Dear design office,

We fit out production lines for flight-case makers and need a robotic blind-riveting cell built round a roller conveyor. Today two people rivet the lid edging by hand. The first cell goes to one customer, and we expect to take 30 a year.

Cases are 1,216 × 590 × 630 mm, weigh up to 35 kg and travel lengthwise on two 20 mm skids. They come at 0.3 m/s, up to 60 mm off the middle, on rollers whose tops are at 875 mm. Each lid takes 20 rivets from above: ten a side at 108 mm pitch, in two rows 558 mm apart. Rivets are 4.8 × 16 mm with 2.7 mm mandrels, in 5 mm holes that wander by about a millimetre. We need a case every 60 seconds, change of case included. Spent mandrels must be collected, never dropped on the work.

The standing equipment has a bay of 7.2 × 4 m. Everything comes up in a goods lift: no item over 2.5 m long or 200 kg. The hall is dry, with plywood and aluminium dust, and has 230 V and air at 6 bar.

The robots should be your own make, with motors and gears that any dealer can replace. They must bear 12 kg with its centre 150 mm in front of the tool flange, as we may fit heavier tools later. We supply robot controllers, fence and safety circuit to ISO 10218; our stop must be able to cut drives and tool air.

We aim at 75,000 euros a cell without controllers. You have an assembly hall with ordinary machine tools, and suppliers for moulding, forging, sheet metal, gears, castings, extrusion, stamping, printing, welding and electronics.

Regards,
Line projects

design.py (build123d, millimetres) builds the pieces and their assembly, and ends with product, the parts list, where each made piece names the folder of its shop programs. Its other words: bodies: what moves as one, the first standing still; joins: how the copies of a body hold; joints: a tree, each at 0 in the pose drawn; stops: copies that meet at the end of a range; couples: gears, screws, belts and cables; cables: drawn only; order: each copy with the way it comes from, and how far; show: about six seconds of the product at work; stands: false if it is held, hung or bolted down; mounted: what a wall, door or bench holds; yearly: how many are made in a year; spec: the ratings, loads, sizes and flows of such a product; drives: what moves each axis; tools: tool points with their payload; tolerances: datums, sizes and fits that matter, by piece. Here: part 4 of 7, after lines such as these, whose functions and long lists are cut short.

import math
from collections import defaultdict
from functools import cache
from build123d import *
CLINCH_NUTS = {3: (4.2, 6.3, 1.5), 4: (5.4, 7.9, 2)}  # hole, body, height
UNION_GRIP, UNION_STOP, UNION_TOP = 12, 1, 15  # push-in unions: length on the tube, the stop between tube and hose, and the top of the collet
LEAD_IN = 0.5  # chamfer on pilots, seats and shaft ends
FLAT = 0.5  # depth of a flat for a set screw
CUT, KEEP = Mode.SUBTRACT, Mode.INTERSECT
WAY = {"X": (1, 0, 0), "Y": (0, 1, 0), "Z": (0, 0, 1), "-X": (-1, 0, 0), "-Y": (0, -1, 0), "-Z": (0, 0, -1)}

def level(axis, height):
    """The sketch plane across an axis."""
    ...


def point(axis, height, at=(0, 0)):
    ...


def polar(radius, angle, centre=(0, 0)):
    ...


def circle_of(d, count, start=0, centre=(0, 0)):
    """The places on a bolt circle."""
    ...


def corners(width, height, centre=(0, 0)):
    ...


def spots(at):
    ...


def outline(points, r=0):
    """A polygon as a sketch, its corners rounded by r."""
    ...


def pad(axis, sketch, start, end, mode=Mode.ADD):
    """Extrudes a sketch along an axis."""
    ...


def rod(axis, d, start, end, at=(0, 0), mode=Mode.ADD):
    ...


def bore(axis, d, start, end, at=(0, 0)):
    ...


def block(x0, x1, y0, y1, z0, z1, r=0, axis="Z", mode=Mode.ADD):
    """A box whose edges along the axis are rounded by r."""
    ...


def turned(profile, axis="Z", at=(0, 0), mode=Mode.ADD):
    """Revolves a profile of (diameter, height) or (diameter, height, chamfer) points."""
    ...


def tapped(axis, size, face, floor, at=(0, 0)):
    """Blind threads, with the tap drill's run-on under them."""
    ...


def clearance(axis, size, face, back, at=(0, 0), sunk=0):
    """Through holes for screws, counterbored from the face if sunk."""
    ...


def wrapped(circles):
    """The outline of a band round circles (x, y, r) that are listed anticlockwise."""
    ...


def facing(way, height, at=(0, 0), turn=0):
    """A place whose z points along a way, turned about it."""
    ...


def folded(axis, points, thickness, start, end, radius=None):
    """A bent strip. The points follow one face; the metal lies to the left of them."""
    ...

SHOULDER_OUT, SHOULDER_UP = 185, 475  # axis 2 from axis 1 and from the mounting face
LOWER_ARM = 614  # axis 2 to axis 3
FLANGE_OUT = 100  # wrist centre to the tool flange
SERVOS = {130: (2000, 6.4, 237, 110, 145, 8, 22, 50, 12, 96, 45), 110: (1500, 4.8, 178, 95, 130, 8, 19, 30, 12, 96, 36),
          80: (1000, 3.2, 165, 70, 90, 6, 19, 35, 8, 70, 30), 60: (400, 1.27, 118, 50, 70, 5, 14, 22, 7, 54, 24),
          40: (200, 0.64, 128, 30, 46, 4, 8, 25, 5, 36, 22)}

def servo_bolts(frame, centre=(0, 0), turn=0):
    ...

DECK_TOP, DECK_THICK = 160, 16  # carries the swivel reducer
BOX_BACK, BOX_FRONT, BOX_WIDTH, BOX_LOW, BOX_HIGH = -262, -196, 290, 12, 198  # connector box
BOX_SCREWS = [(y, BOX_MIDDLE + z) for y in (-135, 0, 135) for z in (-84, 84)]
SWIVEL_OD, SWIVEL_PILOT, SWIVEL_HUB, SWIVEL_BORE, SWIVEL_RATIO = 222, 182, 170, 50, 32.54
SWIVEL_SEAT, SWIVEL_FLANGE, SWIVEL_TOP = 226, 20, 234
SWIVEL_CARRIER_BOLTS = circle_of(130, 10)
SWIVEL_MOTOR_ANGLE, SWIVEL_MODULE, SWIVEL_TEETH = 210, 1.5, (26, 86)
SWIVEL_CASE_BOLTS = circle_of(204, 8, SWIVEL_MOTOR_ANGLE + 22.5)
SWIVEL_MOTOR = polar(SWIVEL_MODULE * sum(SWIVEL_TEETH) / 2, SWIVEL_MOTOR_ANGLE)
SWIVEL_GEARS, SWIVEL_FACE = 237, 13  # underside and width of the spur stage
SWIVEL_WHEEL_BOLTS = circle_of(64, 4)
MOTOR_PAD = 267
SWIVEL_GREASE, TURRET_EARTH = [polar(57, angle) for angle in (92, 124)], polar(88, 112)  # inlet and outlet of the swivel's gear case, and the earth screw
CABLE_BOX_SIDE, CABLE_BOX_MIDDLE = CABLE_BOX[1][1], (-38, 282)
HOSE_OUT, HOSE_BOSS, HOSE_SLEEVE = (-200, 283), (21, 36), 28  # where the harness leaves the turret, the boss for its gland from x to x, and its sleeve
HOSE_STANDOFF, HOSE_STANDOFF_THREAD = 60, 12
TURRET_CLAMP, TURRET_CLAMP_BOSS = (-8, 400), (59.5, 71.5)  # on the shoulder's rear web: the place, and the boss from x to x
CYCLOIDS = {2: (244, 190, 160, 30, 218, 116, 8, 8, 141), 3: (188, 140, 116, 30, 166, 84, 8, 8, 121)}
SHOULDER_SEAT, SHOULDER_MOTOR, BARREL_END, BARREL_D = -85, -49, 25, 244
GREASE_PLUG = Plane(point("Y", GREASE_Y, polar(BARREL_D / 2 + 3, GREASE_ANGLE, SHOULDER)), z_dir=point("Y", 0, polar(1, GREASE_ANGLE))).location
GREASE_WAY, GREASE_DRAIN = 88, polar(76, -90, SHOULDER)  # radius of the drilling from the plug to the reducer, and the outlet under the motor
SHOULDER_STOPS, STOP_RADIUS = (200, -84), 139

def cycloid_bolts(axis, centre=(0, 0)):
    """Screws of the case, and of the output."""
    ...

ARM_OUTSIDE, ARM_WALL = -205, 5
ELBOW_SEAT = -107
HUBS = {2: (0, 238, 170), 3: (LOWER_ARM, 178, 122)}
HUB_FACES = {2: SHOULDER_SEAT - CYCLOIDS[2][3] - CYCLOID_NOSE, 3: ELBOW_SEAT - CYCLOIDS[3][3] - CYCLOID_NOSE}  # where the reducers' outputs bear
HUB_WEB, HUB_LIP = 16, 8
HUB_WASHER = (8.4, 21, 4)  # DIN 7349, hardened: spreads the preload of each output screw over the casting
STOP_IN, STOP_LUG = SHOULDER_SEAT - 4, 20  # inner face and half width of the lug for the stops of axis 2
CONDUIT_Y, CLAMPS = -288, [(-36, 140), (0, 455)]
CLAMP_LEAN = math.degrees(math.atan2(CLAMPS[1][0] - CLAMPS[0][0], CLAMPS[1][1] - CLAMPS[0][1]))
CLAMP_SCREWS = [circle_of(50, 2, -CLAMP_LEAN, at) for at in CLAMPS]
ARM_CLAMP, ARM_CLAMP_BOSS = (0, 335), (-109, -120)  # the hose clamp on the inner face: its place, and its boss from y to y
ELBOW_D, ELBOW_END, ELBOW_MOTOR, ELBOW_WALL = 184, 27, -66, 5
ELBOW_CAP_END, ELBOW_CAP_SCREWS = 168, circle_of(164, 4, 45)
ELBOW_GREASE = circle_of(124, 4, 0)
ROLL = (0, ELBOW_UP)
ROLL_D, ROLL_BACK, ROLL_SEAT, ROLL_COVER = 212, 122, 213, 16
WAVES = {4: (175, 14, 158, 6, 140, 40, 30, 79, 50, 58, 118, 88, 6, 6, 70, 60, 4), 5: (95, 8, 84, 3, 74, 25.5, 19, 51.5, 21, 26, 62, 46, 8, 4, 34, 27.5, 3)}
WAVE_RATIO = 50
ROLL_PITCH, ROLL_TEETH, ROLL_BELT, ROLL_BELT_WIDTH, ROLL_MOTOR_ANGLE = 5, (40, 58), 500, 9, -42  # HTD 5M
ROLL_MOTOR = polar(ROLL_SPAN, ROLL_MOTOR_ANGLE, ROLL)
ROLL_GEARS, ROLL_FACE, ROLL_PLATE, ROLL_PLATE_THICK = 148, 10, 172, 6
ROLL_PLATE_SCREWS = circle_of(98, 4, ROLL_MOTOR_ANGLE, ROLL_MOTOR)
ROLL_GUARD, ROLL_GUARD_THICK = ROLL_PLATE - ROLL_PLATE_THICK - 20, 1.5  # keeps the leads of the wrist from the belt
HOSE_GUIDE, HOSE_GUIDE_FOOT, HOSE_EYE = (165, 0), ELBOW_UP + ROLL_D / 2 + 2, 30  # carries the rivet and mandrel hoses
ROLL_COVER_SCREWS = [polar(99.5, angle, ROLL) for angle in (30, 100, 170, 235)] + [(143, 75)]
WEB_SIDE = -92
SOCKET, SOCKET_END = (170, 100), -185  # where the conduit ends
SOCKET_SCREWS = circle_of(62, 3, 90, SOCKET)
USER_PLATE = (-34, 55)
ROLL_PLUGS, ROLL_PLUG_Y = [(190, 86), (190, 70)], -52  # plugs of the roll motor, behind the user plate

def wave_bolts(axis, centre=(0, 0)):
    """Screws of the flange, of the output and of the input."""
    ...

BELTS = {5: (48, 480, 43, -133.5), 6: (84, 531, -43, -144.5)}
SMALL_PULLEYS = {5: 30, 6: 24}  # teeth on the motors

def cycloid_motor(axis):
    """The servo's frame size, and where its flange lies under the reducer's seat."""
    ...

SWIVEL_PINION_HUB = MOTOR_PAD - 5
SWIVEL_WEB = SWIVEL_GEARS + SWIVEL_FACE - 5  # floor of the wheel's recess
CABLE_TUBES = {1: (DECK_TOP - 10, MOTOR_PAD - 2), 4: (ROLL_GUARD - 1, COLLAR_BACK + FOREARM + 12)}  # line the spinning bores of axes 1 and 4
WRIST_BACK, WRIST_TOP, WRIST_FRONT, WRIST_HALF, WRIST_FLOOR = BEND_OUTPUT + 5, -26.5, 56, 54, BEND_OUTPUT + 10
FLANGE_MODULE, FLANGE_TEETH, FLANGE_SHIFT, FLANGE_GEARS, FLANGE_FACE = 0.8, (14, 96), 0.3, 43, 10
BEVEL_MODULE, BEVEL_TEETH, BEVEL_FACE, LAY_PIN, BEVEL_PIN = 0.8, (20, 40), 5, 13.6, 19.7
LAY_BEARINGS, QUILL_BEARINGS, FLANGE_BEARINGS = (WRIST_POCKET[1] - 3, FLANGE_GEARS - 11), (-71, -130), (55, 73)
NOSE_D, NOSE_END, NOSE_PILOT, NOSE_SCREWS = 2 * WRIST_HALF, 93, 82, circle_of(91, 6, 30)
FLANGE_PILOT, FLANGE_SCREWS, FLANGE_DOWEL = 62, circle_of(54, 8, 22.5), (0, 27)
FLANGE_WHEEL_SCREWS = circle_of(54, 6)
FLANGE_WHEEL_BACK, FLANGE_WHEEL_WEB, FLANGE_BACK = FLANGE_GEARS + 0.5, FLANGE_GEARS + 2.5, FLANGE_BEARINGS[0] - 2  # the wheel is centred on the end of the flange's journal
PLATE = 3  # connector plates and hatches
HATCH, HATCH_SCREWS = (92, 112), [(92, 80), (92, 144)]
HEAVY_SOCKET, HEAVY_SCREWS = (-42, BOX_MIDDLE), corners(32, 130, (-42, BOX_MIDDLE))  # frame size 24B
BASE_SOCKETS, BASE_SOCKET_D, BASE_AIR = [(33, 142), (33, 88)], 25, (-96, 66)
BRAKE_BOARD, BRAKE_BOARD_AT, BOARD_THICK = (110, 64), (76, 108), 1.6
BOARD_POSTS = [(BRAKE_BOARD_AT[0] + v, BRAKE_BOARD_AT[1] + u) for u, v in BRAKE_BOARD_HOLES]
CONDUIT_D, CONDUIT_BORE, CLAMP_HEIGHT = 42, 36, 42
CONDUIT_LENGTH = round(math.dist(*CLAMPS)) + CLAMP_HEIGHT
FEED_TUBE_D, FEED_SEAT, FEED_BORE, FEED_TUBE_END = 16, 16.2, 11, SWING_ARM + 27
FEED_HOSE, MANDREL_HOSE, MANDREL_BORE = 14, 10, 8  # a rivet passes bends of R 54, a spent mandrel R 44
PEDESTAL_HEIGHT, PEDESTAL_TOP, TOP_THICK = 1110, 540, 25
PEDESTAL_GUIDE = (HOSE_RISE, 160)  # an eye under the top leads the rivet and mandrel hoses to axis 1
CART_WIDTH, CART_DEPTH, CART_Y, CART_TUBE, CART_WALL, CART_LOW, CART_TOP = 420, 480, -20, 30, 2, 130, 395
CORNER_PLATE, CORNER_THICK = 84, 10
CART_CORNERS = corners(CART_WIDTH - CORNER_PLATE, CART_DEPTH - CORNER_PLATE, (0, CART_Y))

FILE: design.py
TRAY_LOW, TRAY_THICK, TRAY_RIM = 450, 4, 26
TRAY_TOP = TRAY_LOW + TRAY_THICK
CABINET_HALF, CABINET_FRONT, CABINET_SEAM, CABINET_BACK, CABINET_TOP, KNEE, SKIN = 207, -260, -100, 260, 765, 645, 1.5
RIM_SCREWS = [(y, TRAY_LOW + 16) for y in (-235, -125, -75, 55, 90, 235)]
SLOPE_TOP = CABINET_SEAM - 16
SLOPE = Plane((0, (CABINET_FRONT + SLOPE_TOP) / 2, (KNEE + CABINET_TOP) / 2), x_dir=(1, 0, 0), z_dir=(0, KNEE - CABINET_TOP, SLOPE_TOP - CABINET_FRONT)).location
KEYPAD, KEYPAD_AT, BUTTONS = (164, 118), (28, 4), [(168, v) for v in (50, 4, -42)]
DOOR, DOOR_AT, DOOR_HINGE, LID_THICK = (104, 122), (-140, -11), 56, 3
GAUGES, AIR_PORTS, OUTLET = [(-10, 518), (52, 518)], corners(28, 34, (-80, 512)), (-158, 500)
GAUGE_WINDOW = (-106, 88, 470, 556)  # from x, to x, from z, to z
BOWL_AT, FILLER_D, LID_D, BIN_AT, BIN_D = (-8, 84), 190, 212, (140, 198), 84
LID_HINGE = (BOWL_AT[1] - LID_D / 2 - 8, CABINET_TOP + 7)
LATCH_SCREWS = [(CABINET_SEAM - 24, 655), (CABINET_SEAM + 44, 655)]
DRIVE_TOP, DRIVE_SCREWS = 565, circle_of(120, 3, 90, BOWL_AT)
BOWL_D, BOWL_HEIGHT, BOWL_FLOOR, BOWL_WALL, LEDGE = 200, 96, 8, 4, 13
TRACK_X, TRACK_TOP, TRACK_THICK = BOWL_AT[0] - BOWL_D / 2 + BOWL_WALL + LEDGE / 2, DRIVE_TOP + 69, 12
BOWL_EXIT = TRACK_TOP - DRIVE_TOP + 0.2  # the chute ends a little above the rail
# Angles on the ledge's last turn at which the wiper stands, and the level slot and the selector begin; depth of that slot; y and z of the selector's air jet
WIPER_AT, SLOT_FROM, SELECTOR_FROM, SLOT_DEEP, BOWL_JET = 15, 60, 150, 32, (2, BOWL_EXIT + 6)
BOWL_BOSS, BOWL_DOWELS = BOWL_FLOOR + 9, circle_of(80, 2)  # the screw bears on a steel sleeve, and two dowels carry the shaking
ROTOR, ROTOR_D, ROTOR_THICK, ROTOR_HIGH, ROTOR_SCREW = (TRACK_X, -110), 50, 6, 20, TRACK_TOP + 5  # the roof over the rotor holds its switch 1.2 above the rivet
SLOT, HEAD_WAY, HEAD_ROOM, BODY_WAY, BODY_ROOM, NOTCH_AT = 3.4, 10.5, 2, 5.4, 21, 20.2  # for 4.8 x 16 rivets, grip 8 to 12, with a 9.5 head and a 2.7 mandrel; they stand 19 above the track
# A rail on a drive of its own takes the hanging rivets from the bowl's chute, and pushes them under two cover strips to the rotor; when they queue back to a switch, the bowl stops
CHUTE_END, TRACK_START, RAIL_GAP = BOWL_AT[1] - 71, ROTOR[1] + 32, 1
FEED_RAIL_AT, FEED_RAIL_HALF = (TRACK_X, (CHUTE_END + TRACK_START) / 2), (CHUTE_END - TRACK_START) / 2 - RAIL_GAP
FEED_RAIL_LOW, FEED_RAIL_OUT, FEED_RAIL_LIP, RAIL_COVER = TRACK_TOP - 32, SLOT / 2 + 16, TRACK_TOP + HEAD_ROOM, 2
FEED_RAIL_SCREWS = [(FEED_RAIL_OUT - 6, v) for v in (-34, 0, 34)]
RAIL_DRIVE_THREADS, RAIL_DRIVE_SCREWS = [(side * u, v) for side in (1, -1) for u, v in FEED_RAIL_SCREWS], circle_of(56, 2, 90)
# A quarter turn of the rotor shuts one rivet in under the feed hose, which sucks it up like a piston, body first
PICKUP, RIVET_SENSOR, PICKUP_ROOF = polar(NOTCH_AT, 180, ROTOR), polar(NOTCH_AT, 90, ROTOR), TRACK_TOP + ROTOR_HIGH + 0.2
PICKUP_TOP = PICKUP_ROOF + 6
# A pin under the rotor, opposite its notch, runs in a slot of the track, whose ends stop the quarter turn and spare the actuator's vane
ROTOR_PIN, ROTOR_PIN_D, ROTOR_PIN_OUT, ROTOR_PIN_HOLE, ROTOR_PIN_PLAY = (0, -NOTCH_AT), 5, 6, 12, 0.2
PICKUP_SCREWS = corners(51, 54, (ROTOR[0] - 3.5, ROTOR[1] - 1))
QUEUE_SENSOR, QUEUE_ARM, QUEUE_ARM_SCREWS = (TRACK_X, CHUTE_END - 18), 5, circle_of(26, 2, 0, (TRACK_X, TRACK_START - 5))
TRACK_POST_D = 16
TRACK_POSTS = [(TRACK_X + 40, ROTOR[1] + v) for v in (22, -22)]
TURNER_BOLTS = 24
TURNER_SCREWS = circle_of(TURNER_BOLTS, 3, 0, ROTOR)
EJECTOR_D, EJECTOR_SHEET, EJECTOR_OUT, EJECTOR_BACK, EJECTOR_FRONT, BIN_WINDOW = 22, 2, CABINET_BACK - SKIN - BIN_AT[1], 24, 30, -50
FEED_EJECTOR = facing("-Y", -176, (OUTLET[0], TRAY_TOP + EJECTOR_OUT), -90)
MANDREL_EJECTOR = facing("X", BIN_AT[0] - BIN_D / 2 - 1.2 - EJECTOR_FRONT, (BIN_AT[1], CABINET_TOP + BIN_WINDOW))  # blows through a window, so the bin lifts out
# The bin is shut by a plug and lined with steel where the mandrels strike; a foam ring seals its window, and the air leaves through a filter in its floor.
# A switch under that filter lets ejector and venturi blow only with the bin in place
BIN_DEEP, BIN_BORE, BIN_BEAD, BIN_LINER, BIN_FILTER = 150, 76.4, -6, (76.1, 1.5, -90, -26), (76, 3)  # liner: tube, wall, from z, to z
BIN_FLOOR = 3 - BIN_DEEP  # the ledge on which the filter is bedded in glue
BIN_SEAL = (MANDREL_BORE + 5, 32, 13)  # on the ejector's nozzle; the bin's chamfer leads it in, and its wall squeezes it by 25 to 29% round the window
BIN_SENSOR, BIN_BRACKET = (BIN_AT[0], BIN_AT[1] + 22), (CABINET_TOP - BIN_DEEP - 14, 4)  # underside and thickness
EARTHS = {"tray": (178, -84), "shell": (60, 490), "hood": (150, 490)}
SUPPLY_AT, VALVES_AT, FEEDER_BOARD_AT = (120, -150), (152, 30), (-20, -188)
FEEDER_BOARD, FEEDER_BOARD_HOLES = (110, 90), corners(100, 80)
SUPPLY_SCREWS, VALVE_SCREWS = circle_of(80, 2, 90, SUPPLY_AT), circle_of(120, 2, 90, VALVES_AT)
FEEDER_BOARD_POSTS = [(FEEDER_BOARD_AT[0] + u, FEEDER_BOARD_AT[1] + v) for u, v in FEEDER_BOARD_HOLES]
FEEDER_PLUGS = {"supply": (38, 30), "valves": (-12, -30), "bowl": (14, -30), "rail": (32, -30), "stop": (42, 10), "buttons": (-40, -30), "panel": (-40, 33),
                "rivet": (-48, 20), "queue": (-48, 8), "bin": (-48, -4)}
REAR_PORTS, MANDREL_PORT, MAINS_SWITCH = [(150, 490), (110, 490), (-150, 490)], (-70, 490), (10, 490)  # air, mains, signals; the mandrel hose


@cache
def make_corner_plate():
    with BuildPart() as plate:
        pad("Z", outline(corners(CORNER_PLATE, CORNER_PLATE), 6), 0, CORNER_THICK)
        bore("Z", 10, 0, CORNER_THICK)
    return plate.part


@cache
def make_castor():
    """Swivel castor with its brake on."""
    top, trail, wheel = CART_LOW - CORNER_THICK, 20, 80
    with BuildPart() as castor:
        turned([(0, top - 20), (62, top - 20, 3), (62, top - 6), (44, top), (10, top), (10, top + 12), (0, top + 12)])
        for side in (1, -1):
            pad("X", wrapped([(-trail, wheel / 2, 11), (18, top - 22, 8), (-24, top - 22, 8)]), side * 17, side * 20)
        rod("X", 10, -23, 23, (-trail, wheel / 2))
        turned([(0, -15), (wheel, -15, 4), (wheel, 15, 4), (0, 15)], "X", (-trail, wheel / 2))
        pad("X", outline([(-24, top - 24), (-24, top - 18), (-60, top - 30), (-86, top - 30), (-86, top - 34), (-58, top - 35)]), -18, 18)  # pedal
    return castor.part

@cache
def make_rubber_mount():
    with BuildPart() as mount:
        turned([(0, CART_TOP - 2), (10, CART_TOP - 2), (10, CART_TOP + CORNER_THICK), (46, CART_TOP + CORNER_THICK), (46, CART_TOP + 18), (32, CART_TOP + 26), (32, TRAY_LOW - 12), (42, TRAY_LOW - 6), (42, TRAY_LOW), (0, TRAY_LOW)])
        bore("Z", 8, TRAY_LOW - 14, TRAY_LOW)
    return mount.part


@cache
def make_tray():
    side = CABINET_HALF - SKIN
    with BuildPart() as tray:
        folded("Y", [(-side, TRAY_LOW + TRAY_RIM), (-side, TRAY_LOW), (side, TRAY_LOW), (side, TRAY_LOW + TRAY_RIM)], TRAY_THICK, CABINET_FRONT + 3, CABINET_BACK - 3)
        clearance("Z", 8, TRAY_LOW, TRAY_TOP, CART_CORNERS + DRIVE_SCREWS)
        clearance("Z", 6, TRAY_LOW, TRAY_TOP, TRACK_POSTS + [(FEED_RAIL_AT[0] + u, FEED_RAIL_AT[1] + v) for u, v in RAIL_DRIVE_SCREWS])
        clearance("Z", 4, TRAY_LOW, TRAY_TOP, SUPPLY_SCREWS + VALVE_SCREWS)
        clearance("Z", 3, TRAY_LOW, TRAY_TOP, FEEDER_BOARD_POSTS)
        bore("Z", 4, TRAY_LOW, TRAY_TOP, EARTHS["tray"])
        bore("X", 4, -CABINET_HALF, CABINET_HALF, RIM_SCREWS)
    return tray.part


def hinge_screws(side, x=BOWL_AT[0], y=LID_HINGE[0]):
    return [(x + u, y + side * 17) for u in (-32, 32)]


def door_screws(side):
    """side is 1 on the hood, and -1 on the door."""
    return hinge_screws(side, DOOR_AT[0], DOOR_HINGE)


@cache
def make_cabinet_shell():
    half = CABINET_HALF
    with BuildPart() as shell:
        folded("Y", [(half, TRAY_LOW), (half, CABINET_TOP), (-half, CABINET_TOP), (-half, TRAY_LOW)], SKIN, CABINET_SEAM + 0.5, CABINET_BACK - SKIN)
        bore("Z", FILLER_D, CABINET_TOP - 2, CABINET_TOP, (BOWL_AT[0], BOWL_AT[1] + 6))
        bore("Z", BIN_D + 1, CABINET_TOP - 2, CABINET_TOP, BIN_AT)
        block(BIN_AT[0] - 3.5, BIN_AT[0] + 3.5, BIN_AT[1] - BIN_D / 2 - 3.5, BIN_AT[1], CABINET_TOP - 2, CABINET_TOP, mode=CUT)  # for the bin's key
        bore("Z", CLINCH_NUTS[3][0], CABINET_TOP - 2, CABINET_TOP, hinge_screws(-1))
        clearance("X", 4, -half, half, RIM_SCREWS[2:])
        bore("X", CLINCH_NUTS[3][0], 0, half, LATCH_SCREWS[1])
    return shell.part


@cache
def make_rear_panel():
    with BuildPart() as panel:
        block(-CABINET_HALF, CABINET_HALF, CABINET_BACK - SKIN, CABINET_BACK, TRAY_LOW, CABINET_TOP, 3, "Y")
        bore("Y", 16, CABINET_BACK - 2, CABINET_BACK, REAR_PORTS + [MANDREL_PORT])
        bore("Y", 22, CABINET_BACK - 2, CABINET_BACK, MAINS_SWITCH)
        bore("Y", 4, CABINET_BACK - 2, CABINET_BACK, EARTHS["shell"])
    return panel.part


@cache
def make_hood():
    inside = CABINET_HALF - SKIN
    with BuildPart() as hood:
        folded("X", [(CABINET_SEAM - 0.5, CABINET_TOP), (SLOPE_TOP, CABINET_TOP), (CABINET_FRONT, KNEE), (CABINET_FRONT, TRAY_LOW)], SKIN, -inside, inside)
        with BuildPart(mode=Mode.PRIVATE) as openings:
            pad("Z", outline(corners(*KEYPAD, KEYPAD_AT), 2) + outline(corners(DOOR[0] - 24, DOOR[1] - 34, (DOOR_AT[0], DOOR_AT[1] - 5)), 6), -3, 1)
            rod("Z", 22, -3, 1, BUTTONS)
            rod("Z", CLINCH_NUTS[3][0], -3, 1, door_screws(1))
        add(SLOPE * openings.part, mode=CUT)
        block(*GAUGE_WINDOW[:2], CABINET_FRONT, CABINET_FRONT + 2, *GAUGE_WINDOW[2:], 6, "Y", CUT)
        bore("Y", 4, CABINET_FRONT, CABINET_FRONT + 2, EARTHS["hood"])
        x, z = OUTLET
        pad("Y", outline([(x - 34, TRAY_LOW - 5), (x + 34, TRAY_LOW - 5), (x + 34, z + 24), (x + 16, z + 24), (x + 12, z + 46), (x - 12, z + 46), (x - 16, z + 24), (x - 34, z + 24)], 4), CABINET_FRONT, CABINET_FRONT + 2, CUT)
    return hood.part


@cache
def make_cheek():
    with BuildPart() as cheek:
        pad("X", outline([(CABINET_SEAM - 0.5, CABINET_TOP), (SLOPE_TOP, CABINET_TOP), (CABINET_FRONT, KNEE), (CABINET_FRONT, TRAY_LOW), (CABINET_SEAM - 0.5, TRAY_LOW)], 1), 0, SKIN)
        clearance("X", 4, 0, SKIN, RIM_SCREWS[:2])
        bore("X", CLINCH_NUTS[3][0], 0, SKIN, LATCH_SCREWS[0])
    return cheek.part


@cache
def make_gauge_plate():
    (x0, x1, z0, z1), face = GAUGE_WINDOW, CABINET_FRONT + SKIN
    with BuildPart() as plate:
        block(x0 - 8, x1 + 8, face, face + SKIN, z0 - 8, z1 + 8, 4, "Y")
        bore("Y", 50, face, face + SKIN, GAUGES)
        bore("Y", 12, face, face + SKIN, AIR_PORTS)
    return plate.part


@cache
def make_feeder_door():
    with BuildPart() as door:
        pad("Z", outline(corners(*DOOR, DOOR_AT), 4), 0, LID_THICK)
        bore("Z", 3, 0, LID_THICK, door_screws(-1))
        bore("Z", 20, 0, LID_THICK, (DOOR_AT[0], -44))  # finger hole
    return door.part


@cache
def make_keypad():
    width, height = KEYPAD
    with BuildPart() as pad_unit:
        pad("Z", outline(corners(width + 14, height + 14), 5), 0, 6)
        pad("Z", outline(corners(width - 0.4, height - 0.4), 3), -30, 0)
        for side in (1, -1):  # clips
            pad("Y", outline([(side * (width / 2 - 1), -SKIN - 0.05), (side * (width / 2 + 0.5), -SKIN - 0.05), (side * (width / 2 - 1), -8)]), -20, 20)
        block(-52, 52, 8, 48, 4.5, 6, mode=CUT)
        for row in (-42, -18):
            for column in range(-3, 4):
                pad("Z", outline(corners(16, 16, (21 * column, row)), 3), 6, 7.5)
        for at in corners(134, 22, (0, 28)):
            pad("Z", outline(corners(14, 14, at), 3), 6, 7.5)
    return pad_unit.part


@cache
def make_display():
    with BuildPart() as glass:
        block(-52, 52, 8, 48, 4.5, 5.5)
    return glass.part


@cache
def make_latch():
    (y0, z), (y1, _) = LATCH_SCREWS
    with BuildPart() as latch:
        block(0, 2, y0 - 10, y1 + 10, z - 15, z + 15, 5, "X")
        pad("Z", outline([(2, y0 + 7), (11, y0 + 9), (15, y0 + 30), (9, y1 - 8), (2, y1 - 7)]), z - 11, z + 11)
        clearance("X", 3, 0, 2, LATCH_SCREWS)
    return latch.part


@cache
def make_feeder_lid():
    with BuildPart() as lid:
        pad("Z", wrapped([(BOWL_AT[0], BOWL_AT[1] + 6, LID_D / 2 - 4), *((x + side * 8, y - 2, 5) for side, (x, y) in zip((-1, 1), hinge_screws(1)))]), CABINET_TOP, CABINET_TOP + LID_THICK)
        bore("Z", 3, CABINET_TOP, CABINET_TOP + LID_THICK, hinge_screws(1))
        clearance("Z", 4, CABINET_TOP, CABINET_TOP + LID_THICK, (BOWL_AT[0], BOWL_AT[1] + 6))
    return lid.part


@cache
def make_hinge_leaf(side):
    """side is -1 for the leaf on the cabinet, and 1 for the leaf on the lid."""
    (y, z), x, low = LID_HINGE, BOWL_AT[0], CABINET_TOP + LID_THICK * (side > 0)
    with BuildPart() as leaf:
        block(x - 45, x + 45, y + side * 6, y + side * 24, low, low + 2)
        for start, end in ((-15, 15),) if side > 0 else ((-45, -15.2), (15.2, 45)):
            rod("X", 10, x + start, x + end, LID_HINGE)
            block(x + start, x + end, y + side * 2.5, y + side * 7, low, z)
        rod("X", 4 + 0.1 * (side > 0), x - 45, x + 45, LID_HINGE, CUT if side > 0 else Mode.ADD)
        clearance("Z", 3, low, low + 2, hinge_screws(side))
    return leaf.part


@cache
def make_knob():
    with BuildPart() as knob:
        turned([(0, 0), (12, 0), (10, 14), (24, 20), (24, 26, 2), (0, 26)])
        bore("Z", 4, 0, 10)
    return knob.part


@cache
def make_bin():
    with BuildPart() as cup:
        turned([(62, -BIN_DEEP), (BIN_D, -BIN_DEEP, 4), (BIN_D, 0), (BIN_D + 10, 0), (BIN_D + 10, 2), (BIN_BORE, 2, 1), (BIN_BORE, BIN_BEAD + 0.4), (BIN_BORE + 1.2, BIN_BEAD),
                (BIN_BORE + 1.2, BIN_BEAD - 2), (BIN_BORE, BIN_BEAD - 3), (BIN_BORE, BIN_FLOOR), (62, BIN_FLOOR)])
        bore("X", MANDREL_BORE + 4, -BIN_D, 0, (0, BIN_WINDOW))
        block(-3, 3, -BIN_D / 2 - 3, 1 - BIN_D / 2, -10, 0)  # key
    return cup.part


@cache
def make_bin_liner():
    d, wall, low, high = BIN_LINER
    with BuildPart() as liner:
        rod("Z", d, low, high)
        bore("Z", d - 2 * wall, low, high)
        bore("X", MANDREL_BORE + 8, -BIN_D, 0, (0, BIN_WINDOW))
    return liner.part


@cache
def make_bin_filter():
    with BuildPart() as disc:
        rod("Z", BIN_FILTER[0], 0, BIN_FILTER[1])
    return disc.part


@cache
def make_bin_plug():
    """A sunken cup with a snap bead, and a tab to pull it by."""
    d, floor = BIN_BORE - 0.1, BIN_LINER[3] + 2
    with BuildPart() as plug:
        turned([(0, floor), (d, floor, 1), (d, BIN_BEAD - 3), (d + 0.9, BIN_BEAD), (d, BIN_BEAD + 0.3), (d, 2), (BIN_D + 2, 2), (BIN_D + 2, 3.2), (d - 2.4, 3.2), (d - 2.4, floor + 2), (0, floor + 2)])
        block(-12, 12, -1, 1, floor + 1, -4)
    return plug.part


@cache
def make_bin_bracket():
    """Welded to the rear panel."""
    (x, y), (low, thick) = BIN_SENSOR, BIN_BRACKET
    with BuildPart() as bracket:
        block(x - 12, x + 12, y - 12, CABINET_BACK - SKIN, low, low + thick)
        fillet(bracket.edges().filter_by(Axis.Z).group_by(Axis.Y)[0], 6)
        bore("Z", 8, low, low + thick, BIN_SENSOR)
    return bracket.part


@cache
def make_bowl_drive():
    with BuildPart() as drive:
        turned([(0, TRAY_TOP), (170, TRAY_TOP, 2), (170, TRAY_TOP + 36), (120, TRAY_TOP + 36), (120, DRIVE_TOP - 14), (150, DRIVE_TOP - 14), (150, DRIVE_TOP), (0, DRIVE_TOP)], at=BOWL_AT)
        for k in range(3):  # leaf springs
            with Locations(Pos(*BOWL_AT, (TRAY_TOP + DRIVE_TOP) / 2 + 10) * Rot(0, 0, 120 * k) * Pos(66, 0, 0) * Rot(20, 0, 0)):
                Box(16, 5, 76)
        bore("Z", 8, TRAY_TOP, TRAY_TOP + 16, DRIVE_SCREWS)
        bore("Z", 8, DRIVE_TOP - 16, DRIVE_TOP, BOWL_AT)
        bore("Z", 8, DRIVE_TOP - 14, DRIVE_TOP, [(BOWL_AT[0] + u, BOWL_AT[1] + v) for u, v in BOWL_DOWELS])
    return drive.part


@cache
def make_bowl():
    """Two turns of ledge climb the wall anticlockwise, and leave by a covered chute toward -Y. All sorting is done inside the rim: a wiper takes off the
    second layer, and the mandrels swing down into a slot. A raked cheek, under which only a flat head passes, then crowds what still lies to the ledge's
    bevelled edge, and an air jet throws it back into the bowl."""
    wall, steps, end = BOWL_D / 2 - BOWL_WALL, 24, CHUTE_END - BOWL_AT[1]
    track, climb, roof = wall - LEDGE / 2, 1 - (180 - SLOT_FROM) / 720, BOWL_EXIT + HEAD_ROOM
    slot = outline(corners(SLOT, SLOT_DEEP + 1, (-track, BOWL_EXIT - (SLOT_DEEP - 1) / 2)))
    bevel = outline([(SLOT / 2 - track, BOWL_EXIT + 1), (12 - track, BOWL_EXIT + 1), (12 - track, BOWL_EXIT - 9)])
    with BuildPart() as bowl:
        turned([(0, 0), (BOWL_D, 0, 1), (BOWL_D, BOWL_HEIGHT), (2 * wall, BOWL_HEIGHT), (2 * wall, BOWL_FLOOR), (110, BOWL_FLOOR), (26, BOWL_BOSS), (0, BOWL_BOSS)])
        for half_turn in range(4):
            sections = []
            for k in range(steps // 2 + 1):
                done = (half_turn * steps / 2 + k) / (2 * steps)
                inner, high = wall - LEDGE * (3 - 2 * done), BOWL_FLOOR + 0.4 + (BOWL_EXIT - BOWL_FLOOR - 0.4) * min(done / climb, 1)
                out = point("Z", 0, polar(1, 180 + 720 * done))
                plane = Plane((0, 0, 0), x_dir=out, z_dir=Vector(out).cross(Vector(0, 0, 1)))
                sections.append((plane * outline([(inner, 2 + 0.3 * half_turn), (wall + 1.5 + 0.3 * half_turn, 2 + 0.3 * half_turn), (wall + 1.5 + 0.3 * half_turn, high), (inner, high)])).face())
            loft(sections, ruled=True)
        block(-wall - 1, LEDGE - wall, -22, 0.5, 1, BOWL_EXIT)
        pad("X", outline([(-20, 20), (end, BOWL_EXIT - 8), (end, BOWL_EXIT + 10), (-20, BOWL_EXIT + 10)]), -BOWL_D / 2, LEDGE + BOWL_WALL - wall)
        pad("Z", outline([polar(wall + 1, WIPER_AT), polar(wall - LEDGE - 2, WIPER_AT + 20), polar(wall + 1, WIPER_AT + 22)]), BOWL_EXIT + 8, BOWL_HEIGHT)
        pad("Z", outline([polar(wall + 1, SELECTOR_FROM), polar(track + BODY_WAY / 2 + 1.5, SELECTOR_FROM + 12), polar(track + BODY_WAY / 2 + 0.5, SELECTOR_FROM + 21), (-track - BODY_WAY / 2, 0),
                          (-track - BODY_WAY / 2, -21), *(polar(wall + 2, angle) for angle in (192, 178, 164))]), roof, BOWL_EXIT + 14)
        for section, start, stop in ((slot, SLOT_FROM + 3, end), (bevel, SELECTOR_FROM, -16)):
            revolve(level("Y", 0) * section, Axis((0, 0, 0), (0, 0, -1)), 180 - start, mode=CUT)
            pad("Y", section, stop, 0, CUT)
        block(-track - HEAD_WAY / 2, HEAD_WAY / 2 - track, end, -19, BOWL_EXIT, roof, mode=CUT)
        block(-track - BODY_WAY / 2, BODY_WAY / 2 - track, end, -19, BOWL_EXIT, BOWL_EXIT + BODY_ROOM, mode=CUT)
        bore("X", 4.2, -BOWL_D / 2, -track, BOWL_JET)
        bore("Z", 16.2, 0, BOWL_HEIGHT)
        with BuildSketch():  # radial slots for the dowels
            with Locations(*BOWL_DOWELS):
                SlotOverall(9, 8.1)
        extrude(amount=6.5, mode=CUT)
    return bowl.part


@cache
def make_air_jet():
    """Its collar bears on z = 0."""
    with BuildPart() as jet:
        turned([(1, -7), (4, -7, LEAD_IN), (4, 0), (8, 0), (8, 12, 1), (1, 12)])
    return jet.part


@cache
def make_feed_rail():
    """One of a pair. The gap takes the mandrels, and the rivets hang by their heads."""
    with BuildPart() as bar:
        pad("Y", outline([(SLOT / 2, FEED_RAIL_LOW), (FEED_RAIL_OUT, FEED_RAIL_LOW), (FEED_RAIL_OUT, FEED_RAIL_LIP), (HEAD_WAY / 2, FEED_RAIL_LIP), (HEAD_WAY / 2, TRACK_TOP), (SLOT / 2, TRACK_TOP)]),
            -FEED_RAIL_HALF, FEED_RAIL_HALF)
        clearance("Z", 4, FEED_RAIL_LOW, FEED_RAIL_LIP, FEED_RAIL_SCREWS)
    return bar.part


@cache
def make_rail_cover():
    """Keeps the heads from riding over each other, or out of the rail."""
    edge, half = BODY_WAY / 2, FEED_RAIL_HALF
    with BuildPart() as strip:
        pad("Z", outline([(edge, -half), (FEED_RAIL_OUT, -half), (FEED_RAIL_OUT, half), (edge + 1, half), (edge, half - 8)], 1), -RAIL_COVER / 2, RAIL_COVER / 2)
        clearance("Z", 4, -RAIL_COVER / 2, RAIL_COVER / 2, FEED_RAIL_SCREWS)
    return strip.part


@cache
def make_queue_arm():
    """Holds the switch over the rail's far end, clear of its shaking."""
    (x, y), back = QUEUE_SENSOR, QUEUE_ARM_SCREWS[0][1]
    half = [(5, back), (8, back - 6), (18, back - 6), (18, back + 8), (9, y + 9)]
    with BuildPart() as arm:
        pad("Z", outline([(x + side * u, v) for side in (1, -1) for u, v in half[::side]], 2), PICKUP_TOP, PICKUP_TOP + QUEUE_ARM)
        clearance("Z", 4, PICKUP_TOP, PICKUP_TOP + QUEUE_ARM, QUEUE_ARM_SCREWS)
        bore("Z", 8, PICKUP_TOP, PICKUP_TOP + QUEUE_ARM, QUEUE_SENSOR)
    return arm.part


@cache
def make_rail_drive():
    with BuildPart() as drive:
        block(-18, 18, -40, 40, TRAY_TOP, FEED_RAIL_LOW - 60, 3)
        block(-14, 14, -18, 18, FEED_RAIL_LOW - 60, FEED_RAIL_LOW - 24, 2)  # magnet
        block(-18, 18, -42, 42, FEED_RAIL_LOW - 16, FEED_RAIL_LOW, 2)
        for v in (-26, 30):  # leaf springs
            pad("X", outline([(v - 8, FEED_RAIL_LOW - 61), (v - 5, FEED_RAIL_LOW - 61), (v + 5, FEED_RAIL_LOW - 15), (v + 2, FEED_RAIL_LOW - 15)]), -15, 15)
        bore("Z", 6, TRAY_TOP, TRAY_TOP + 12, RAIL_DRIVE_SCREWS)
        bore("Z", 4, FEED_RAIL_LOW - 14, FEED_RAIL_LOW, RAIL_DRIVE_THREADS)
    return drive.part


@cache
def make_track():
    """Carries the rotor; its slot leads the hanging mandrel in, and round to the pick-up."""
    low, floor = TRACK_TOP - TRACK_THICK, TRACK_TOP - ROTOR_THICK - 0.2
    x, y = ROTOR
    with BuildPart() as track:
        block(x - 38, x + 50, y - 36, TRACK_START, low, TRACK_TOP, 3)
        bore("Z", ROTOR_D + 0.2, floor, TRACK_TOP, ROTOR)
        block(x - SLOT / 2, x + SLOT / 2, y + NOTCH_AT, TRACK_START + 1, low, TRACK_TOP, mode=CUT)
        with BuildSketch(Plane.XY.offset(low)):
            with BuildLine(mode=Mode.PRIVATE) as way:
                CenterArc(ROTOR, NOTCH_AT, 90, 90)
            SlotArc(way.wire(), 4)
            short = math.degrees(ROTOR_PIN_PLAY / NOTCH_AT)
            with BuildLine(mode=Mode.PRIVATE) as swing:
                CenterArc(ROTOR, NOTCH_AT, short - 90, 90 - 2 * short)
            SlotArc(swing.wire(), ROTOR_PIN_D + 2 * ROTOR_PIN_PLAY)
        extrude(amount=TRACK_THICK, mode=CUT)
        bore("Z", 5, low, TRACK_TOP, ROTOR)
        clearance("Z", 6, low, TRACK_TOP, TRACK_POSTS)
        bore("Z", 3, low, TRACK_TOP, PICKUP_SCREWS)
        clearance("Z", 3, floor, low, TURNER_SCREWS, 3.2)
    return track.part


@cache
def make_pickup_plate():
    """Shuts the rotor in. Its spigot takes the feed hose's union, and the sensor looks down on the notch."""
    x, y = ROTOR
    with BuildPart() as plate:
        block(x - 36, x + 30, y - 34, TRACK_START, TRACK_TOP, PICKUP_TOP, 3)
        rod("Z", FEED_TUBE_D, PICKUP_TOP, PICKUP_TOP + UNION_GRIP + 1, PICKUP)
        bore("Z", ROTOR_D + 0.6, TRACK_TOP, PICKUP_ROOF, ROTOR)
        block(x - HEAD_WAY / 2, x + HEAD_WAY / 2, y, TRACK_START + 1, TRACK_TOP, PICKUP_ROOF, mode=CUT)
        clearance("Z", 3, TRACK_TOP, PICKUP_TOP, PICKUP_SCREWS)
        bore("Z", FEED_BORE, PICKUP_ROOF, PICKUP_TOP + UNION_GRIP + 1, PICKUP)
        bore("Z", 8, PICKUP_ROOF, PICKUP_TOP, RIVET_SENSOR)
        tapped("Z", 4, PICKUP_TOP, PICKUP_TOP - 9, QUEUE_ARM_SCREWS)
    return plate.part


@cache
def make_ejector_bracket():
    """Its hole is the origin, and it is welded on at its far end."""
    with BuildPart() as bracket:
        block(-18, EJECTOR_OUT, -18, 18, -EJECTOR_SHEET, 0)
        fillet(bracket.edges().filter_by(Axis.Z).group_by(Axis.X)[0], 8)
        bore("Z", EJECTOR_D, -EJECTOR_SHEET, 0)
    return bracket.part


@cache
def make_ejector(way):
    """In-line air conveyor with a straight bore: it sucks at -z, and blows toward +z."""
    d, barb = EJECTOR_D, -EJECTOR_SHEET - 0.05
    with BuildPart() as ejector:
        turned([(way, -EJECTOR_BACK), (d - 0.4, -EJECTOR_BACK), (d - 0.4, barb - 3), (d + 0.8, barb), (d - 0.2, barb), (d - 0.2, 0), (d + 6, 0), (d + 6, 22, 1),
                (way + 5, 22), (way + 5, EJECTOR_FRONT), (way, EJECTOR_FRONT)])
    return ejector.part


@cache
def make_track_post():
    with BuildPart() as post:
        rod("Z", TRACK_POST_D, TRAY_TOP, TRACK_TOP - TRACK_THICK)
        tapped("Z", 6, TRAY_TOP, TRAY_TOP + 14)
        tapped("Z", 6, TRACK_TOP - TRACK_THICK, TRACK_TOP - TRACK_THICK - 14)
    return post.part


@cache
def make_escapement_rotor():
    """The pocket takes one rivet; the heads touch, so the next one waits at the rim."""
    low, top = TRACK_TOP - ROTOR_THICK, TRACK_TOP + ROTOR_HIGH
    with BuildPart() as rotor:
        rod("Z", ROTOR_D, low, top)
        block(-SLOT / 2, SLOT / 2, NOTCH_AT - SLOT / 2, ROTOR_D, low, TRACK_TOP, 1.6, mode=CUT)
        block(-HEAD_WAY / 2, HEAD_WAY / 2, NOTCH_AT - 4.8, ROTOR_D, TRACK_TOP, top, 4.5, mode=CUT)
        bore("Z", 4, low, top)
        bore("Z", ROTOR_PIN_D, low, low + ROTOR_PIN_HOLE, ROTOR_PIN)
        bore("X", 4, 0, 9, (0, ROTOR_SCREW))
        clearance("X", 4, ROTOR_D / 2, 9, (0, ROTOR_SCREW))
    return rotor.part


@cache
def make_turner():
    top = TRACK_TOP - TRACK_THICK
    with BuildPart() as body:
        rod("Z", 29, top - 22, top)
        bore("Z", 4.1, top - 16, top)
        bore("Z", 9.1, top - 16, top - 8)
        bore("Z", 3, top - 8, top, circle_of(TURNER_BOLTS, 3))
    return body.part


@cache
def make_turner_shaft():
    top = TRACK_TOP - TRACK_THICK
    with BuildPart() as shaft:
        rod("Z", 4, top - 10, ROTOR_SCREW + 4)
        rod("Z", 9, top - 15.9, top - 8.1)
        block(2 - FLAT, 3, -3, 3, TRACK_TOP, ROTOR_SCREW + 4, mode=CUT)
    return shaft.part


@cache
def make_proximity_switch():
    with BuildPart() as switch:
        rod("Z", 8, -26, 8)
        rod("Z", 6, 8, 20)
    return switch.part


@cache
def make_power_supply():
    with BuildPart() as supply:
        block(-41, 41, -50, 50, 0, 30, 2)
        block(-36, 36, 38, 50, 14, 30, mode=CUT)  # terminals, under their cover
        for k in range(-3, 4):
            block(9 * k - 2, 9 * k + 2, -40, 28, 29, 30, mode=CUT)
        bore("Z", 4, 0, 7, circle_of(80, 2, 90))
    return supply.part


@cache
def make_terminal_cover():
    """Screwed over the supply's terminals; only the leads pass."""
    with BuildPart() as cover:
        block(-36, 36, 38, 50, 14, 30)
        block(-34, 34, 38, 48, 14, 28, mode=CUT)
        rod("Z", 5.5, 30, 32, circle_of(62, 2, 0, (0, 44)))
        for u, d in ((-20, 7), (-8, 3), (20, 4)):
            bore("Z", d, 28, 30, (u, 44))
    return cover.part


@cache
def make_valve_island():
    with BuildPart() as island:
        block(-36, 36, -68, 68, 0, 22, 2)
        for k in range(-3, 3):  # escapement, both ejectors, the bowl's jet, and two for the ports in front
            block(-42, 42, 22 * k + 2, 22 * k + 20, 22, 54, 2)
        bore("Z", 4, 0, 9, circle_of(120, 2, 90))
    return island.part


@cache
def make_feeder_board():
    with BuildPart() as board:
        pad("Z", outline(corners(*FEEDER_BOARD)), 0, BOARD_THICK)
        bore("Z", 3.2, 0, BOARD_THICK, FEEDER_BOARD_HOLES)
    return board.part


# ================================================================ putting it together

HERE = Location()
places, bodies = defaultdict(list), defaultdict(list, frame=[])
joins, joints, stops, couples, drives, tools, cables, flows, mounted, groups = ([] for _ in range(10))


class Bench:
    """A frame in which copies are placed, the body that they belong to, and the steps that put them there."""

    def __init__(self, frame=HERE, body="frame", steps=None):
        self.frame, self.body, self.steps = frame, body, [] if steps is None else steps

    def at(self, place=HERE, body=None):
        """The same steps, in another frame or on another body."""
        return Bench(self.frame * place, body or self.body, self.steps)

    def aside(self, place=HERE, body=None):
        """A group that is built apart, and then taken in."""
        return Bench(self.frame * place, body or self.body)

    def spot(self, *where):
        return [round(v, 3) for v in (self.frame * Pos(*where)).position]

    def way(self, way):
        return [round(v, 6) for v in ((self.frame * Pos(WAY.get(way, way))).position - self.frame.position).normalized()]

    def copy(self, name, place=HERE, body=None):
        places[name].append(self.frame * place)
        bodies[body or self.body].append(f"{name}-{len(places[name])}")
        return bodies[body or self.body][-1]

    def put(self, copies, way=None, travel=0):
        self.steps.append({"put": copies, "from": self.way(way), "travel": travel} if way else {"put": copies})
        return copies

    def fit(self, name, place=HERE, way=None, travel=0, **joined):
        """One copy or several."""
        copies = self.put([self.copy(name, at) for at in spots(place)], way, travel)
        joins.extend([copy, other, how] for how, others in joined.items() for copy in copies for other in spots(others))
        return copies if isinstance(place, list) else copies[0]

    def unit(self, name, parts, place=HERE, way=None, travel=0):
        """A bought unit whose parts lie on different bodies."""
        return self.put([self.copy(f"{name} {part}", place, body) for part, body in parts.items()], way, travel)

    def wind(self, name, place=HERE, how="threaded"):
        self.steps.append({"put": [self.copy(name, place)], "in_place": how})
        return self.steps[-1]["put"][0]

    def screws(self, size, length, way, head, at=(0, 0), kind="Screw", deep=2):
        """Screws whose heads bear at a height, so deep inside the work, and look along a way."""
        return self.fit(f"{kind} M{size}x{length}", [facing(way, head, spot) for spot in spots(at)], way, length + deep)

    def take(self, group, name, way=None, travel=0):
        groups.append(f"{name} {len(groups) + 1}")
        self.steps.append({"group": groups[-1], "steps": group.steps})
        self.put(["@" + groups[-1]], way, travel)

    def joint(self, name, moves, at, way, kind="hinge", **words):
        joints.append({"name": name, "type": kind, "on": self.body, "moves": moves, "at": self.spot(*at), "axis": self.way(way), **words})

    def spindle(self, name, at, way):
        """A body that turns all round, on a hinge of its own name."""
        self.joint(name, name, at, way)
        return name

    def route(self, *points):
        """Points of a cable's way on this body, each with its direction."""
        return [[self.body, self.spot(*where), self.way(way)] for where, way in points]


def couple(follows, drive, between, **words):
    couples.append({"follows": follows, "drive": drive, "between": between, **words})


def servo(bench, frame, place, rotor, turn=0, rotor_turn=0, way=None, travel=0):
    """Gives the stator and the rotor; the rotor's hinge looks along the shaft."""
    here = bench.at(place)
    here.spindle(rotor, (0, 0, 0), "Z")
    parts = [here.copy(f"Servo {frame} stator", Rot(0, 0, turn)), here.copy(f"Servo {frame} rotor", Rot(0, 0, rotor_turn), rotor)]
    bench.put(parts + [here.copy(f"Servo {frame} {part}", Rot(0, 0, turn)) for part in ("brake", "encoder")], way, travel)
    return parts


def bearing(bench, name, place, way, travel, shaft, housing):
    """Presses a bearing into its housing, and gives its inner ring."""
    inner, outer = bench.unit(name, {"inner ring": shaft, "outer ring": None}, place, way, travel)
    joins.append([outer, housing, "press"])
    return inner


def earth_screw(bench):
    """A ring terminal on bare metal, under a screw of its own."""
    bench.fit("Earth ring", HERE, "Z", 5)
    bench.screws(4, 6, "Z", 1)


def on_standoff(bench, name):
    """A hose clamp or eye, on a spacer under its foot."""
    bench.fit("Hose standoff", Pos(0, 0, -HOSE_STANDOFF), "Z", 12)
    bench.fit(name, HERE, "Z", 12)


def gap_toward(angle, teeth):
    """The turn of a gear that brings a gap between two teeth to an angle."""
    return angle + 180 / teeth


# ---------------------------------------------------------------- arm

# By axis: name, the link that it moves, range, degrees a second
AXES = {1: ("swivel", "turret", (-170, 170), 220), 2: ("shoulder", "lower arm", (-90, 155), 200), 3: ("elbow", "upper arm", (-85, 150), 220),
        4: ("roll", "forearm", (-180, 180), 410), 5: ("bend", "wrist", (-135, 135), 410), 6: ("turn", "flange", (-360, 360), 610)}

# By axis: servo frame, ratio, efficiency, and the rated and peak N m that the gearing bears; a servo gives three times its torque at peak
GEARING = {1: (110, SWIVEL_RATIO * SWIVEL_TEETH[1] / SWIVEL_TEETH[0], 0.8, 490, 1225), 2: (130, CYCLOIDS[2][8], 0.85, 784, 1960), 3: (80, CYCLOIDS[3][8], 0.85, 412, 1029),
           4: (60, WAVE_RATIO * ROLL_TEETH[1] / ROLL_TEETH[0], 0.5, 137, 402), 5: (40, WAVE_RATIO * BELTS[5][0] / SMALL_PULLEYS[5], 0.7, 33, 73),
           6: (40, BELTS[6][0] / SMALL_PULLEYS[6] * BEVEL_TEETH[1] / BEVEL_TEETH[0] * FLANGE_TEETH[1] / FLANGE_TEETH[0], 0.85, 19, 30)}
PAYLOAD = 12
AT_SHOULDER = Pos(SHOULDER_OUT, 0, SHOULDER_UP)
AT_ELBOW = AT_SHOULDER * Pos(0, 0, LOWER_ARM)
AT_TURRET_CLAMP = facing("-X", TURRET_CLAMP_BOSS[0], TURRET_CLAMP, -90)
AT_ARM_CLAMP = facing("Y", ARM_CLAMP_BOSS[0] + HOSE_STANDOFF, ARM_CLAMP, -90)
AT_PEDESTAL_GUIDE = facing("-Z", PEDESTAL_HEIGHT - TOP_THICK - HOSE_STANDOFF, PEDESTAL_GUIDE, 90)


def link(tag, axis):
    return f"{tag} {AXES[axis][1]}"


def main_axis(bench, tag, axis, at, way, motor, drawn=0, **words):
    name, _, (low, high), speed = AXES[axis]
    frame, ratio, efficiency, rated, peak = GEARING[axis]
    torque = SERVOS[frame][1] * ratio * efficiency
    bench.joint(f"{tag} {name}", link(tag, axis), at, way, range=[low - drawn, high - drawn])
    drives.append({"joint": f"{tag} {name}", "by": motor, "rated": int(min(torque, rated)), "peak": int(min(3 * torque, peak)), "speed": speed, "brake": True, **words})
    return f"{tag} {name}"


def build_connector_plate(base):
    back = BOX_BACK - PLATE
    panel = base.aside()
    plate = panel.fit("Connector plate")
    panel.fit("Clinch nut M4", [facing("X", BOX_BACK, at) for at in HEAVY_SCREWS + HATCH_SCREWS], "X", 5, press=plate)
    panel.fit("Spacer 20", [facing("X", BOX_BACK, at) for at in BOARD_POSTS], "X", 10)
    panel.screws(3, 8, "-X", back, BOARD_POSTS)
    panel.fit("Brake board", facing("X", BOX_BACK + 20, BRAKE_BOARD_AT, 90), "X", 10)
    panel.screws(3, 6, "X", BOX_BACK + 20 + BOARD_THICK, BOARD_POSTS)
    panel.fit("Heavy socket", facing("-X", back, HEAVY_SOCKET), "-X", 30)
    panel.screws(4, 10, "-X", back - 5, HEAVY_SCREWS)
    panel.fit("Base socket", [facing("-X", back, at) for at in BASE_SOCKETS], "-X", 20, snap=plate)
    panel.fit("Air coupling", facing("-X", back, BASE_AIR), "-X", 20, snap=plate)
    hatch = panel.aside(facing("-X", back, HATCH))
    lid = hatch.fit("Battery hatch")
    hatch.fit("Battery", Pos(0, 0, -17), "-Z", 10, glue=lid)
    panel.take(hatch, "hatch", "-X", 25)
    panel.screws(4, 8, "-X", back - PLATE, HATCH_SCREWS)
    base.take(panel, "connector plate", "-X", 50)
    base.screws(5, 12, "-X", back, BOX_SCREWS)


def build_service_plate(bench, name, place, size):
    panel = bench.aside(place)
    plate = panel.fit(name)
    panel.fit("Round socket", Pos(-17, 0, PLATE), "Z", 20, snap=plate)
    panel.fit("Air coupling", Pos(19, 0, PLATE), "Z", 20, snap=plate)
    bench.at(place).take(panel, "service plate", "Z", 20)
    bench.at(place).screws(4, 10, "Z", PLATE, corners(*size))


def build_swivel(base, tag):
    turret = base.aside(body=link(tag, 1))
    casting = turret.fit("Turret")
    reducer = turret.aside()
    middle = turret.spindle(f"{tag} input 1", (0, 0, SWIVEL_GEARS), "Z")
    meshed = Rot(0, 0, SWIVEL_MOTOR_ANGLE)
    tube, _, carrier = reducer.put([reducer.copy("Swivel reducer input", meshed, middle), reducer.copy("Swivel reducer case"), reducer.copy("Swivel reducer carrier", body=base.body)])
    spinning = reducer.at(meshed, middle)
    wheel = spinning.fit("Swivel wheel", HERE, "Z", 10)
    spinning.screws(5, 14, "Z", SWIVEL_WEB, SWIVEL_WHEEL_BOLTS)
    spinning.fit("Swivel seal", facing("-Z", SWIVEL_WEB), "Z", 12, press=wheel)
    turret.take(reducer, "swivel reducer", "-Z", 40)
    turret.screws(8, 35, "-Z", SWIVEL_SEAT - SWIVEL_FLANGE, SWIVEL_CASE_BOLTS)
    turret.fit("Swivel cable tube", Pos(0, 0, CABLE_TUBES[1][0]), "Z", 130, glue=casting)
    turret.at(AT_TURRET_CLAMP).fit("Hose clamp", HERE, "Z", 12)
    drive, phase = turret.aside(), gap_toward(SWIVEL_MOTOR_ANGLE - 180, SWIVEL_TEETH[0])
    motor = servo(drive, 110, facing("-Z", MOTOR_PAD, SWIVEL_MOTOR), f"{tag} motor 1", -SWIVEL_MOTOR_ANGLE, -phase)
    shaft = drive.at(Pos(*SWIVEL_MOTOR) * Rot(0, 0, phase), f"{tag} motor 1")
    pinion = shaft.fit("Swivel pinion", HERE, "-Z", 30)
    shaft.screws(5, 6, "Y", SERVOS[110][6] / 2 + 6, (0, SWIVEL_PINION_HUB - 6), "Set screw")
    turret.take(drive, "swivel motor", "Z", 90)
    turret.screws(8, 25, "Z", MOTOR_PAD + SERVOS[110][8], servo_bolts(110, SWIVEL_MOTOR, SWIVEL_MOTOR_ANGLE))
    turret.at(GREASE_PLUG).fit("Grease plug", HERE, "Z", 12)
    turret.screws(8, 10, "Y", SHOULDER_MOTOR - 1, GREASE_DRAIN, "Set screw")
    turret.fit("Grease plug", [Pos(*at, MOTOR_PAD) for at in SWIVEL_GREASE], "Z", 12)
    earth_screw(turret.at(Pos(*TURRET_EARTH, MOTOR_PAD)))
    turret.fit("Harness gland", facing("X", HOSE_BOSS[1], HOSE_OUT, 30), "X", 18)
    build_service_plate(turret, "Turret plate", facing("-Y", CABLE_BOX_SIDE, CABLE_BOX_MIDDLE), (100, 56))
    base.take(turret, "turret", "Z", 100)
    base.screws(8, 30, "-Z", DECK_TOP - DECK_THICK, SWIVEL_CARRIER_BOLTS)
    axis = main_axis(base, tag, 1, (0, 0, SWIVEL_SEAT), "Z", motor)
    couple(middle, axis, [tube, carrier], ratio=-SWIVEL_RATIO, unit=True)
    couple(f"{tag} motor 1", middle, [pinion, wheel], ratio=SWIVEL_TEETH[1] / SWIVEL_TEETH[0])
    return base.at(body=turret.body)


def build_cycloid(housing, tag, axis, seat_y, output):
    """The motor goes in from the left of the housing, the reducer from its right."""
    frame, flange = cycloid_motor(axis)
    size, rotor = SERVOS[frame], f"{tag} motor {axis}"
    here = housing.at(facing("-Y", seat_y))
    motor = servo(here, frame, Pos(0, 0, flange), rotor, way="-Z", travel=150)
    here.screws(size[5], {8: 25, 6: 20}[size[5]], "-Z", flange - size[8], [(x, y) for x, y in servo_bolts(frame)])
    sleeve, carrier, _ = here.unit(AXES[axis][0].capitalize() + " reducer", {"input": rotor, "carrier": output, "case": None}, HERE, "Z", 60)
    here.at(body=rotor).screws(5, 20, "Z", flange + size[7] + 10)
    here.screws(8, 35, "Z", CYCLOIDS[axis][3] - 9, cycloid_bolts(axis)[0])
    couple(rotor, f"{tag} {AXES[axis][0]}", [sleeve, carrier], ratio=-CYCLOIDS[axis][8], unit=True)
    return motor


def bolt_hub(arm, axis):
    """Screws a hub of the lower arm to its reducer's output."""
    floor, bolts = HUB_FACES[axis] - HUB_WEB, cycloid_bolts(axis, (0, HUBS[axis][0]))[1]
    arm.fit("Hub washer", [facing("-Y", floor, at) for at in bolts], "-Y", 10)
    arm.screws(8, 35, "-Y", floor - HUB_WASHER[2], bolts)


def build_lower_arm(turret, tag):
    shoulder = turret.at(AT_SHOULDER)
    main_axis(shoulder, tag, 2, (0, SHOULDER_SEAT, 0), "Y", build_cycloid(shoulder, tag, 2, SHOULDER_SEAT, link(tag, 2)))
    arm = shoulder.at(body=link(tag, 2))
    casting = arm.fit("Lower arm", HERE, "-Y", 40)
    for way, x in (("X", STOP_LUG), ("-X", -STOP_LUG)):
        arm.fit("Stop buffer", facing(way, x, (STOP_IN - 9.5, STOP_RADIUS)), way, 10, glue=casting)
    bolt_hub(arm, 2)
    leaning = [Pos(x, ARM_OUTSIDE, z) * Rot(0, CLAMP_LEAN, 0) for x, z in CLAMPS]
    holders = arm.fit("Conduit clip", leaning, "-Y", 10)
    arm.screws(6, 16, "-Y", ARM_OUTSIDE - 8, sum(CLAMP_SCREWS, []))
    arm.at(leaning[0]).fit("Conduit", Pos(0, CONDUIT_Y - ARM_OUTSIDE, -CLAMP_HEIGHT / 2), "Z", CONDUIT_LENGTH + 5, clamp=holders)
    on_standoff(arm.at(AT_ARM_CLAMP), "Hose clamp")
    return arm


def build_roll_drive(elbow, tag):
    middle, rotor = elbow.spindle(f"{tag} input 4", (ROLL_GEARS, *ROLL), "X"), f"{tag} motor 4"
    seated, meshed = facing("X", ROLL_SEAT, ROLL), Rot(0, 0, ROLL_MOTOR_ANGLE)
    hollow, output, _ = elbow.put([elbow.copy("Roll reducer input", seated * meshed, middle), elbow.copy("Roll reducer output", seated, link(tag, 4)), elbow.copy("Roll reducer housing", seated)], "X", 60)
    elbow.screws(6, 25, "X", ROLL_SEAT + WAVES[4][1], wave_bolts(4, ROLL)[0])
    drive = elbow.aside()
    plate = drive.at(facing("X", ROLL_PLATE - ROLL_PLATE_THICK, ROLL_MOTOR, ROLL_MOTOR_ANGLE))
    plate.fit("Roll motor plate")
    motor = servo(drive, 60, facing("-X", ROLL_PLATE, ROLL_MOTOR), rotor, -ROLL_MOTOR_ANGLE, 0, "X", 30)
    plate.screws(5, 12, "Z", ROLL_PLATE_THICK + SERVOS[60][8], servo_bolts(60))
    elbow.take(drive, "roll motor", "-X", 170)
    elbow.screws(4, 12, "-X", ROLL_PLATE - ROLL_PLATE_THICK, ROLL_PLATE_SCREWS[0], deep=50)
    shaft, end = elbow.at(Pos(0, *ROLL_MOTOR), rotor), ROLL_PLATE - SERVOS[60][7]
    small = shaft.fit("Roll motor pulley", HERE, "-X", 50)
    shaft.fit("Large washer", facing("-X", end), "-X", 10)
    shaft.screws(5, 10, "-X", end - 1)
    spinning = elbow.at(Pos(0, *ROLL) * Rot(ROLL_MOTOR_ANGLE, 0, 0), middle)
    large = spinning.fit("Roll pulley", HERE, "-X", 50)
    spinning.screws(4, 20, "-X", ROLL_GEARS + 3, wave_bolts(4)[2])
    axis = main_axis(elbow, tag, 4, (ROLL_SEAT, *ROLL), "X", motor)
    couple(middle, axis, [hollow, output], ratio=-WAVE_RATIO, unit=True)
    couple(rotor, middle, [small, large], belt=elbow.wind("Roll belt"))
    elbow.fit("Guard spacer", [facing("X", ROLL_GUARD, at) for at in ROLL_PLATE_SCREWS[1:]], "-X", 30)
    elbow.fit("Roll guard", HERE, "-X", 30)
    elbow.screws(4, 35, "-X", ROLL_GUARD - ROLL_GUARD_THICK, ROLL_PLATE_SCREWS[1:], deep=25)
    for at in ROLL_PLUGS:
        elbow.wind("Line plug", facing("Y", ROLL_PLUG_Y, at))


def build_elbow(arm, tag):
    elbow = arm.aside(Pos(0, 0, LOWER_ARM), link(tag, 3))
    elbow.fit("Elbow housing")
    elbow.screws(8, 10, "Y", ELBOW_MOTOR - 7, ELBOW_GREASE, "Set screw")
    main_axis(arm, tag, 3, (0, ELBOW_SEAT, LOWER_ARM), "-Y", build_cycloid(elbow, tag, 3, ELBOW_SEAT, arm.body))
    build_roll_drive(elbow, tag)
    elbow.fit("Elbow cap", HERE, "Y", 90)
    elbow.screws(5, 16, "Y", ELBOW_END + 6, ELBOW_CAP_SCREWS)
    elbow.fit("Roll cover", HERE, "-X", 20)
    elbow.screws(4, 12, "-X", ROLL_BACK - 5, ROLL_COVER_SCREWS, deep=15)
    elbow.fit("Conduit socket", Pos(SOCKET[0], 0, SOCKET[1]), "-Y", 10)
    elbow.screws(5, 16, "-Y", WEB_SIDE - 8, SOCKET_SCREWS)
    elbow.fit("Conduit gland", Pos(SOCKET[0], 0, SOCKET[1]), "-Y", 30)
    elbow.fit("Hose guide", Pos(*HOSE_GUIDE, HOSE_GUIDE_FOOT), "Z", 12)
    build_service_plate(elbow, "User plate", facing("X", ROLL_SEAT, USER_PLATE), (84, 56))
    arm.take(elbow, "elbow", "Y", 60)
    bolt_hub(arm, 3)
    return arm.at(Pos(0, 0, LOWER_ARM), elbow.body)


def build_wrist_nose(wrist, tag, flange_turn):
    nose, body = wrist.aside(), link(tag, 6)
    housing = nose.fit("Wrist nose")
    rings = [bearing(nose, "Flange bearing", facing("X", x), way, 25, body, housing) for x, way in zip(FLANGE_BEARINGS, ("-X", "X"))]
    turning = nose.at(Rot(flange_turn, 0, 0), body)
    flange = turning.fit("Tool flange", HERE, "X", 45, press=rings)
    turning.fit("Diamond pin 4", facing("-X", FLANGE_OUT, FLANGE_DOWEL, 90), "X", 12, press=flange)
    wheel = turning.fit("Flange wheel", HERE, "-X", 10)
    turning.screws(3, 16, "-X", FLANGE_WHEEL_WEB, FLANGE_WHEEL_SCREWS)
    turning.fit("Wrist sleeve", HERE, "-X", 30, glue=flange)
    nose.fit("Lip seal", facing("X", NOSE_END - 8), "X", 30, press=housing)
    wrist.take(nose, "wrist nose", "X", 25)
    wrist.screws(4, 30, "X", WRIST_FRONT + 23, NOSE_SCREWS)
    return wheel
